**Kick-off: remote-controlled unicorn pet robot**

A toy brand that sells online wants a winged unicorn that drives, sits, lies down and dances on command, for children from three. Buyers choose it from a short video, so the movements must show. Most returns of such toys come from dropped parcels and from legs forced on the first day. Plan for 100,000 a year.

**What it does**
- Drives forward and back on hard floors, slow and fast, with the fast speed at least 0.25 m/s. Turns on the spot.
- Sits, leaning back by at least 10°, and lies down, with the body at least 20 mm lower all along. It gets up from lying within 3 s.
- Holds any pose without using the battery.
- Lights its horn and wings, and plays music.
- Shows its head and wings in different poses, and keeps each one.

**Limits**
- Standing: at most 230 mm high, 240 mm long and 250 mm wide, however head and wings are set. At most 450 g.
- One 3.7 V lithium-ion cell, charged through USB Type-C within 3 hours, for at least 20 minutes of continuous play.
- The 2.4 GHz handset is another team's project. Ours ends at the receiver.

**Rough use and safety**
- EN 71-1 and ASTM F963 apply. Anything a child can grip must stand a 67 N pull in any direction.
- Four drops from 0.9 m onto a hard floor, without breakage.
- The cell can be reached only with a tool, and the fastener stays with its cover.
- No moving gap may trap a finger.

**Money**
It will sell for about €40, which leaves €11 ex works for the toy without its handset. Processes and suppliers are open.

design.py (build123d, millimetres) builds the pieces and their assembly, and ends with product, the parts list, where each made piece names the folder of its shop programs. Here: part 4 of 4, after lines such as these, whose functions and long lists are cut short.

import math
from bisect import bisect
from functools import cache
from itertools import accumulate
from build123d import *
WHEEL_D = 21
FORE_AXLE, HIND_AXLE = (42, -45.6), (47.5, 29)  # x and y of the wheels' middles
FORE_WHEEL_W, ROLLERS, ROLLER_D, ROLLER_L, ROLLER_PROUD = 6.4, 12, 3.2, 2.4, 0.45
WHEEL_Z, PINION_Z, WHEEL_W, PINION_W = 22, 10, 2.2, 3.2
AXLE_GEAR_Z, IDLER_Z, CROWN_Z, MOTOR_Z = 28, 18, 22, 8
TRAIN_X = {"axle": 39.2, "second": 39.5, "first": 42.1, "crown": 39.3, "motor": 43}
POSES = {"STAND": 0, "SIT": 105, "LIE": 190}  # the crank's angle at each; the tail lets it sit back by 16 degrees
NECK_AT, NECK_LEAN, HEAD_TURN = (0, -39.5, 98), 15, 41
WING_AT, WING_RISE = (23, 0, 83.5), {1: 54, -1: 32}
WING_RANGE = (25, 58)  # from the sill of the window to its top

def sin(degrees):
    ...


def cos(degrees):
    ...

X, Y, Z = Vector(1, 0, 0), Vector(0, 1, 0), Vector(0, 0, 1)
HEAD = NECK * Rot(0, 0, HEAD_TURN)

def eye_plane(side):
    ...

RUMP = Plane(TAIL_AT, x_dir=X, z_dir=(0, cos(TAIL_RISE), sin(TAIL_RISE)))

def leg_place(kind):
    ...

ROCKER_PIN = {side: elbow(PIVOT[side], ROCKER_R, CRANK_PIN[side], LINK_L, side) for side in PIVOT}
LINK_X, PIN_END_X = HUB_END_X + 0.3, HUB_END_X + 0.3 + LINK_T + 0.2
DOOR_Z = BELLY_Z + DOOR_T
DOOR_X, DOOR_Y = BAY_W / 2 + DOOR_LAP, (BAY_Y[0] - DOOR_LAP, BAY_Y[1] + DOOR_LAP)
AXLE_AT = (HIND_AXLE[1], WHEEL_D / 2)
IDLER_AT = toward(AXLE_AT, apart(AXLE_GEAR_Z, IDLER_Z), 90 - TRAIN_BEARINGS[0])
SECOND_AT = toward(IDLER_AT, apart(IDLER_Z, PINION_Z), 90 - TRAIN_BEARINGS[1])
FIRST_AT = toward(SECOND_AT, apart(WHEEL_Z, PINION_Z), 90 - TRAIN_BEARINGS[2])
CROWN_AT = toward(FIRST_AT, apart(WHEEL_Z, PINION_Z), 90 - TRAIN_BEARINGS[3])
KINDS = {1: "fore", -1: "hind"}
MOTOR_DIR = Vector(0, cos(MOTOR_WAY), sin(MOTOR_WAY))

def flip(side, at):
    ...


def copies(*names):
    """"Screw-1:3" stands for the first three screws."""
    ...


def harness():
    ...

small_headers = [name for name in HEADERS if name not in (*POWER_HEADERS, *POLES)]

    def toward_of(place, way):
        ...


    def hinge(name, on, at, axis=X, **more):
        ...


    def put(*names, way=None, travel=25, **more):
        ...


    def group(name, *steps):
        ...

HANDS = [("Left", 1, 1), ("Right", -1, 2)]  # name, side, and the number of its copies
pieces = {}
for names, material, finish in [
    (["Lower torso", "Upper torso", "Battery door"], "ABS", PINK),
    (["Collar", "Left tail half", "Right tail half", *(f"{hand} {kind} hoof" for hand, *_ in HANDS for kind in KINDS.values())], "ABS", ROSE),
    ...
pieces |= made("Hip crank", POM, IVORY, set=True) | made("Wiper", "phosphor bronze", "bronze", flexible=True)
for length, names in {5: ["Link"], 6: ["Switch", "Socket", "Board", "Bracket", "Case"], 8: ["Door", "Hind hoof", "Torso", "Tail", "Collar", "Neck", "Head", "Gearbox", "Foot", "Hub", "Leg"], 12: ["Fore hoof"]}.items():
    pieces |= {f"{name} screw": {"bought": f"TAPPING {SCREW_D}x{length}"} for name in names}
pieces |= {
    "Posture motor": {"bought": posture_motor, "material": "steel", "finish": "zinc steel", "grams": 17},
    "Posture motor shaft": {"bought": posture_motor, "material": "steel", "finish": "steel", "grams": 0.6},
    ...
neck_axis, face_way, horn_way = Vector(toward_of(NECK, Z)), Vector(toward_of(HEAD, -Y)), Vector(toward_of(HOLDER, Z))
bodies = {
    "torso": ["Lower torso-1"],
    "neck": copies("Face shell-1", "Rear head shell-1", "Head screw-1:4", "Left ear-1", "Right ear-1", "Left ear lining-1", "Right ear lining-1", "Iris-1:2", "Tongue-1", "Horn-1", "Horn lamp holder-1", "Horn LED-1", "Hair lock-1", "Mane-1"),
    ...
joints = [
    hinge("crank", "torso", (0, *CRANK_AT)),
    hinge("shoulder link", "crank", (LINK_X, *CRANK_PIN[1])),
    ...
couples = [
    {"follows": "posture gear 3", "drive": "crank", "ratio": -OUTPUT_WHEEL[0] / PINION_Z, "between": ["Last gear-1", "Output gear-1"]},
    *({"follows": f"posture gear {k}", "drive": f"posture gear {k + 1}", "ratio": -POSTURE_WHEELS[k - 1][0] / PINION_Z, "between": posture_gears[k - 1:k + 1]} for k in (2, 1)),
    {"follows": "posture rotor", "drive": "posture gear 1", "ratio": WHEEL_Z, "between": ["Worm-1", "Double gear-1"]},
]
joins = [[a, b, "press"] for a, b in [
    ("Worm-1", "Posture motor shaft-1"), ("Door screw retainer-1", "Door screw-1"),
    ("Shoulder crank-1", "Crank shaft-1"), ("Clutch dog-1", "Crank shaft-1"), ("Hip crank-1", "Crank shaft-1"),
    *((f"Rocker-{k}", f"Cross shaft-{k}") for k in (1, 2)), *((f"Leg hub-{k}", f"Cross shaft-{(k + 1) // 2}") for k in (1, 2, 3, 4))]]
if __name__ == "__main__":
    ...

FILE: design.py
    joins += [[name, "Face shell-1", "glue"] for name in copies("Iris-1:2", "Tongue-1", "Horn-1", "Left ear-1", "Right ear-1")] + [["Wiper-1", "Hip crank-1", "stake"]]
    joins += [["Mane-1", "Rear head shell-1", "glue"], ["Left tail half-1", "Right tail half-1", "glue"], ["Horn LED-1", "Horn lamp holder-1", "glue"], ["Horn lamp holder-1", "Horn-1", "glue"]]
    headers = copies("Power header-1", "Switch header-1", f"Small header-1:{len(small_headers)}", "Charge header-1", "Pose header-1")
    for header in headers:  # a plug is held by the bumps of its friction latch, and pulls out again
        joins += [[header, "Main board-1", "solder"], [header.replace("header", "plug"), header, "press"]]
    # Through 416 to 1 the motor gives 0.17 N m rated, with the nylon worm greased. Getting up takes 0.08, and the clutch slips at the peak.
    drives = [{"joint": "crank", "by": ["Posture motor-1", "Posture motor shaft-1"], "rated": 0.15, "peak": 0.22, "speed": 90}]
    legs, ears, wings = [], [], []
    for hand, side, n in HANDS:
        low, out, inward = hand.lower(), X * side, X * -side
        first, second, pins, rollers = f"Double gear-{2 * n}", f"Double gear-{2 * n + 1}", f"Wheel gear pin-{3 * n - 2}:{3 * n}", f"Roller-{ROLLERS * (n - 1) + 1}:{ROLLERS * n}"
        train = [("wheel", AXLE_AT, f"Axle gear-{n}", 0), ("idler", IDLER_AT, f"Idler-{n}", -AXLE_GEAR_Z / IDLER_Z), ("second gear", SECOND_AT, second, -IDLER_Z / PINION_Z), ("first gear", FIRST_AT, first, -WHEEL_Z / PINION_Z), ("crown gear", CROWN_AT, f"Crown gear-{n}", -WHEEL_Z / PINION_Z), ("rotor", CROWN_AT, f"Motor pinion-{n}", side * CROWN_Z / MOTOR_Z)]
        # The rollers go round with their wheel, and each also turns on its own pivots
        bodies |= {f"{low} {name}": [copy] for name, _, copy, _ in train} | {f"{low} wing": copies(f"{hand} wing-1", f"Wing friction ring-{2 * n - 1}:{2 * n}"), f"{low} fore wheel": copies(f"Fore wheel half-{2 * n - 1}:{2 * n}", rollers)}
        bodies[f"{low} wheel"] += [f"Axle-{n}", f"Hind wheel hub-{n}", f"Tyre-{n}"]
        bodies[f"{low} rotor"] += [f"Wheel motor shaft-{n}"]
        joints += [hinge(f"{low} {name}", "hips", (side * TRAIN_X["motor"], *at), MOTOR_DIR if name == "rotor" else X) for name, at, *_ in train]
        joints += [hinge(f"{low} fore wheel", "shoulders", (side * FORE_AXLE[0], FORE_AXLE[1], WHEEL_D / 2)), hinge(f"{low} wing", "torso", flip(side, WING_AT), Y * -side, range=[end - WING_RISE[side] for end in WING_RANGE], holds_by=[f"Wing friction ring-{2 * n}", f"Wing bracket-{n}"])]
        couples += [{"follows": f"{low} {name}", "drive": f"{low} {driver[0]}", "ratio": ratio, "between": [copy, driver[2]]} for driver, (name, _, copy, ratio) in zip(train, train[1:])]
        # The tyre is stretched over its rim, and the fore wheel's halves are also shut in by the leg
        joins += [[a, b, "press"] for a, b in [
            (f"Motor pinion-{n}", f"Wheel motor shaft-{n}"), (f"Axle gear-{n}", f"Axle-{n}"), (f"Hind wheel hub-{n}", f"Axle-{n}"), (f"Tyre-{n}", f"Hind wheel hub-{n}"),
            copies(f"Fore wheel half-{2 * n - 1}:{2 * n}")]]
        joins += [[f"{hand} ear lining-1", f"{hand} ear-1", "glue"], [f"Wing LED-{n}", f"Wing bracket-{n}", "glue"]]
        drives += [{"joint": f"{low} wheel", "by": [f"Wheel motor-{n}", f"Wheel motor shaft-{n}"], "rated": 0.012, "peak": 0.03, "speed": 1800}]
        legs += [
            group(f"{low} motor", put(f"Wheel motor-{n}", f"Wheel motor shaft-{n}"), put(f"Motor pinion-{n}", way=-MOTOR_DIR, travel=6)),
            group(f"{low} axle", put(f"Axle-{n}"), put(f"Axle gear-{n}", way=out, travel=16)),
            group(f"{low} tyre", put(f"Hind wheel hub-{n}"), put(f"Tyre-{n}", way=out, travel=10)),
            group(f"{low} hind wheels", put(f"{hand} wheel gear case-1"), *(put(name, way=inward) for name in (pins, first, second, f"@{low} motor", f"Crown gear-{n}", f"@{low} axle", f"Idler-{n}", f"{hand} wheel gear lid-1", f"Case screw-{2 * n - 1}:{2 * n}")), put(f"@{low} tyre", way=out)),
            group(f"{low} fore wheels", put(f"Fore wheel half-{2 * n - 1}"), put(rollers, way=-X, travel=6), put(f"Fore wheel half-{2 * n}", way=-X, travel=8)),
        ]
        for k, (kind, leg) in enumerate((("fore", "foreleg"), ("hind", "hind leg"))):
            m, shaft = 2 * k + n, [put(f"Cross shaft-{k + 1}", way=inward, travel=16)] * (KINDS[side] == kind)  # the leg beside the link brings the shaft
            legs += [
                group(f"{low} {kind} hub", put(f"{hand} {leg} inner shell-1"), put(f"Leg hub-{m}", way=inward, travel=15), put(f"Hub screw-{m}", way=out)),
                group(f"{low} {leg}", put(f"{hand} {leg} outer shell-1"), *(put(name, way=inward) for name in (f"@{low} {kind} wheels", f"@{low} {kind} hub", f"Leg screw-{2 * m - 1}:{2 * m}")),
                      put(f"{hand} {kind} hoof-1", way=toward_of(leg_place(kind), -Z), travel=24), put(f"{kind.title()} hoof screw-{n}", way=inward, travel=15), *shaft),
            ]
        ears += [group(f"{low} ear", put(f"{hand} ear-1"), put(f"{hand} ear lining-1", way=face_way, travel=8))]
        wings += [group(f"{low} wing", put(f"{hand} wing-1"), put(f"Wing friction ring-{2 * n - 1}", way=Y, travel=5), put(f"Wing friction ring-{2 * n}", way=-Y, travel=5))]
        wings += [group(f"{low} wing lamp", put(f"Wing bracket-{n}"), put(f"Wing LED-{n}", way=-Z, travel=8))]

    def linkage(name, k, side):
        return group(name, put(f"Rocker-{k}"), *(put(f"{part}-{m}", way=X * side, travel=10) for part, m in (("Link", k), ("Link washer", 2 * k), ("Link screw", 2 * k))))

    # The leads come with their plugs, which pass the holes in hind legs, collar and cap as those go on; the leads themselves are not in this order
    order = [
        *legs, *ears, *wings, linkage("shoulder linkage", 1, 1), linkage("hip linkage", 2, -1),
        group("posture motor", put("Posture motor-1", "Posture motor shaft-1"), put("Worm-1", way=-Y, travel=12)),
        group("crank shaft", put("Crank shaft-1"), *(put(name, way=X, travel=10) for name in ("Shoulder crank-1", "Crank washer-1", "Crank screw-1"))),
        group("hip crank", put("Wiper-1"), put("Hip crank-1", way=-X, travel=6)),
        group("running gear", put("Posture gearbox-1"), put("@crank shaft", way=X, travel=35),
              *(put(name, way=-X) for name in ("Posture gear pin-1:2", "Last gear pin-1", "Double gear-1", "@posture motor", "Middle gear-1", "Last gear-1", "Clutch spring-1", "Output gear-1", "Clutch dog-1", "Posture gearbox lid-1", "Pose board-1", "Gearbox screw-1:4", "@hip crank", "Crank washer-2", "Crank screw-2")),
              *(put(name, way=X * side, travel=travel) for side, k, end in ((1, 1, "shoulder"), (-1, 3, "hip")) for name, travel in ((f"@{end} linkage", 45), (f"Link washer-{k}", 10), (f"Link screw-{k}", 10))),
              *(put(f"@{leg}", way=X * side, travel=50) for leg, side in (("left foreleg", 1), ("right foreleg", -1), ("right hind leg", -1), ("left hind leg", 1)))),
        group("horn", put("Horn lamp holder-1"), put("Horn LED-1", way=-horn_way, travel=8), put("Horn-1", way=horn_way, travel=12)),
        group("face", put("Face shell-1"), put("@horn", way=-horn_way, travel=70), put("Tongue-1", way=-face_way, travel=50), *(put(f"Iris-{n}", way=toward_of(HEAD, eye_plane(side).z_dir), travel=10) for _, side, n in HANDS)),
        # The lock's root is laid into its notch and the limp braid led down the back
        group("nape", put("Rear head shell-1"), put("@left ear", way=face_way), put("@right ear", way=face_way), put("Hair lock-1", in_place="threaded"), put("Mane-1", way=-face_way)),
        group("tail", put("Left tail half-1"), put("Right tail half-1", way=-X, travel=12)),
        group("back", put("Upper torso-1"), put("@tail", way=RUMP.z_dir), put("Tail screw-1:2", way=-Z),
              put("Collar-1", way=neck_axis), put("Collar screw-1:2", way=-neck_axis, travel=35),
              *(step for hand, side, n in HANDS for step in (put(f"@{hand.lower()} wing", way=X * side), put(f"@{hand.lower()} wing lamp", way=-Z), put(f"Bracket screw-{2 * n - 1}:{2 * n}", way=-Z))),
              *(put(name, way=neck_axis) for name in ("Neck friction ring-1", "Neck cap-1", "Neck screw-1:2")),
              put("@nape", path=[list(face_way * -15), [0, 0, 120]]), put("@face", way=face_way, travel=60), put("Head screw-1:4", way=-face_way, travel=40)),
        group("board", put("Main board-1"), put(*headers, way=Z, travel=8)),
        put("Lower torso-1"),
        *(put(*names, way=Z, travel=35) for names in (["Power switch-1", "Power switch slider-1"], ["Switch clamp-1"], ["Switch screw-1:2"], ["Charging socket-1"], ["Socket screw-1:2"], ["Speaker-1"], ["@board"], ["Board screw-1:2"], ["Power plug-1", "Switch plug-1", "Charge plug-1", "Small plug-7"])),
        put("@running gear", path=[[0, 0, 25], [0, -25, 0], [0, 0, 60]]), put("Foot screw-1:4", way=Z, travel=45), put("Small plug-3:4", "Small plug-6", "Pose plug-1", way=Z, travel=35),
        # The lamps' leads are long enough to be plugged in while the back is held 45 mm above the belly.
        put("Small plug-1:2", "Small plug-5", way=Z, travel=35), put("@back", way=Z, travel=45), put("Torso screw-1:4", way=-Z, travel=35),
        put("Cell-1", "Cell plug-1", "Door screw retainer-1", way=-Z),
        put("Battery door-1", turn={"at": [0, DOOR_Y[0], DOOR_Z], "axis": [1, 0, 0], "angle": -15}, way=(0, cos(20), -sin(20)), travel=15), put("Door screw-1", way=-Z, travel=12),
    ]
    product = {
        "name": "Remote-controlled dancing unicorn",
        "yearly": 100000,
        "pieces": pieces,
        "bodies": bodies,
        "joins": joins,
        "joints": joints,
        "loops": [{"between": [f"{end} link", f"{end}s"], "at": [side * LINK_X, *ROCKER_PIN[side]], "axis": [1, 0, 0]} for side, end in ((1, "shoulder"), (-1, "hip"))],
        "couples": couples,
        "drives": drives,
        "bends": [["Wiper-1", "Pose board-1"]],
        "rolls": {"along": [0, -1, 0], "wheels": [[f"{hand.lower()} {wheel}", *rim] for hand, _, n in HANDS for wheel, rim in (("wheel", [f"Tyre-{n}"]), ("fore wheel", copies(f"Roller-{ROLLERS * (n - 1) + 1}:{ROLLERS * n}")))]},
        # Supply: one rail of 3.7 V from the cell (400 mAh, 2 A at the most) through the slide switch; 3.0 V, 30 mA from it for controller and radio.
        # 5 V, 0.26 A from the Type-C socket feeds the charger, which reaches the cell with the switch off too.
        # Posture motor: bridge U3, 0.9 A stalled, behind the PTC fuse F1. Wheel motors: bridges U4 and U5, 0.5 A each, behind F2 and F3, wired through the hip hubs.
        # Pose board: three inputs and a return. Three LEDs: Q2, 10 mA each, the horn's through the neck. Speaker: the voice chip U8, 0.15 A. The switch is the only stop.
        "cables": harness(),
        "order": order,
        "show": [
            {"light": True, "seconds": 0.3},
            {"move": {"roll": 150, "neck": -HEAD_TURN}, "seconds": 1.2},
            {"move": {"crank": POSES["SIT"]}, "seconds": 1.2},
            {"move": {"crank": POSES["LIE"]}, "seconds": 1},
            {"move": {"crank": 360}, "seconds": 1.9, "steady": True},
            {"move": {"roll": 0, "neck": 0}, "seconds": 1},
        ],
        "spec": {"grams": 400, "volts": 3.7},
    }
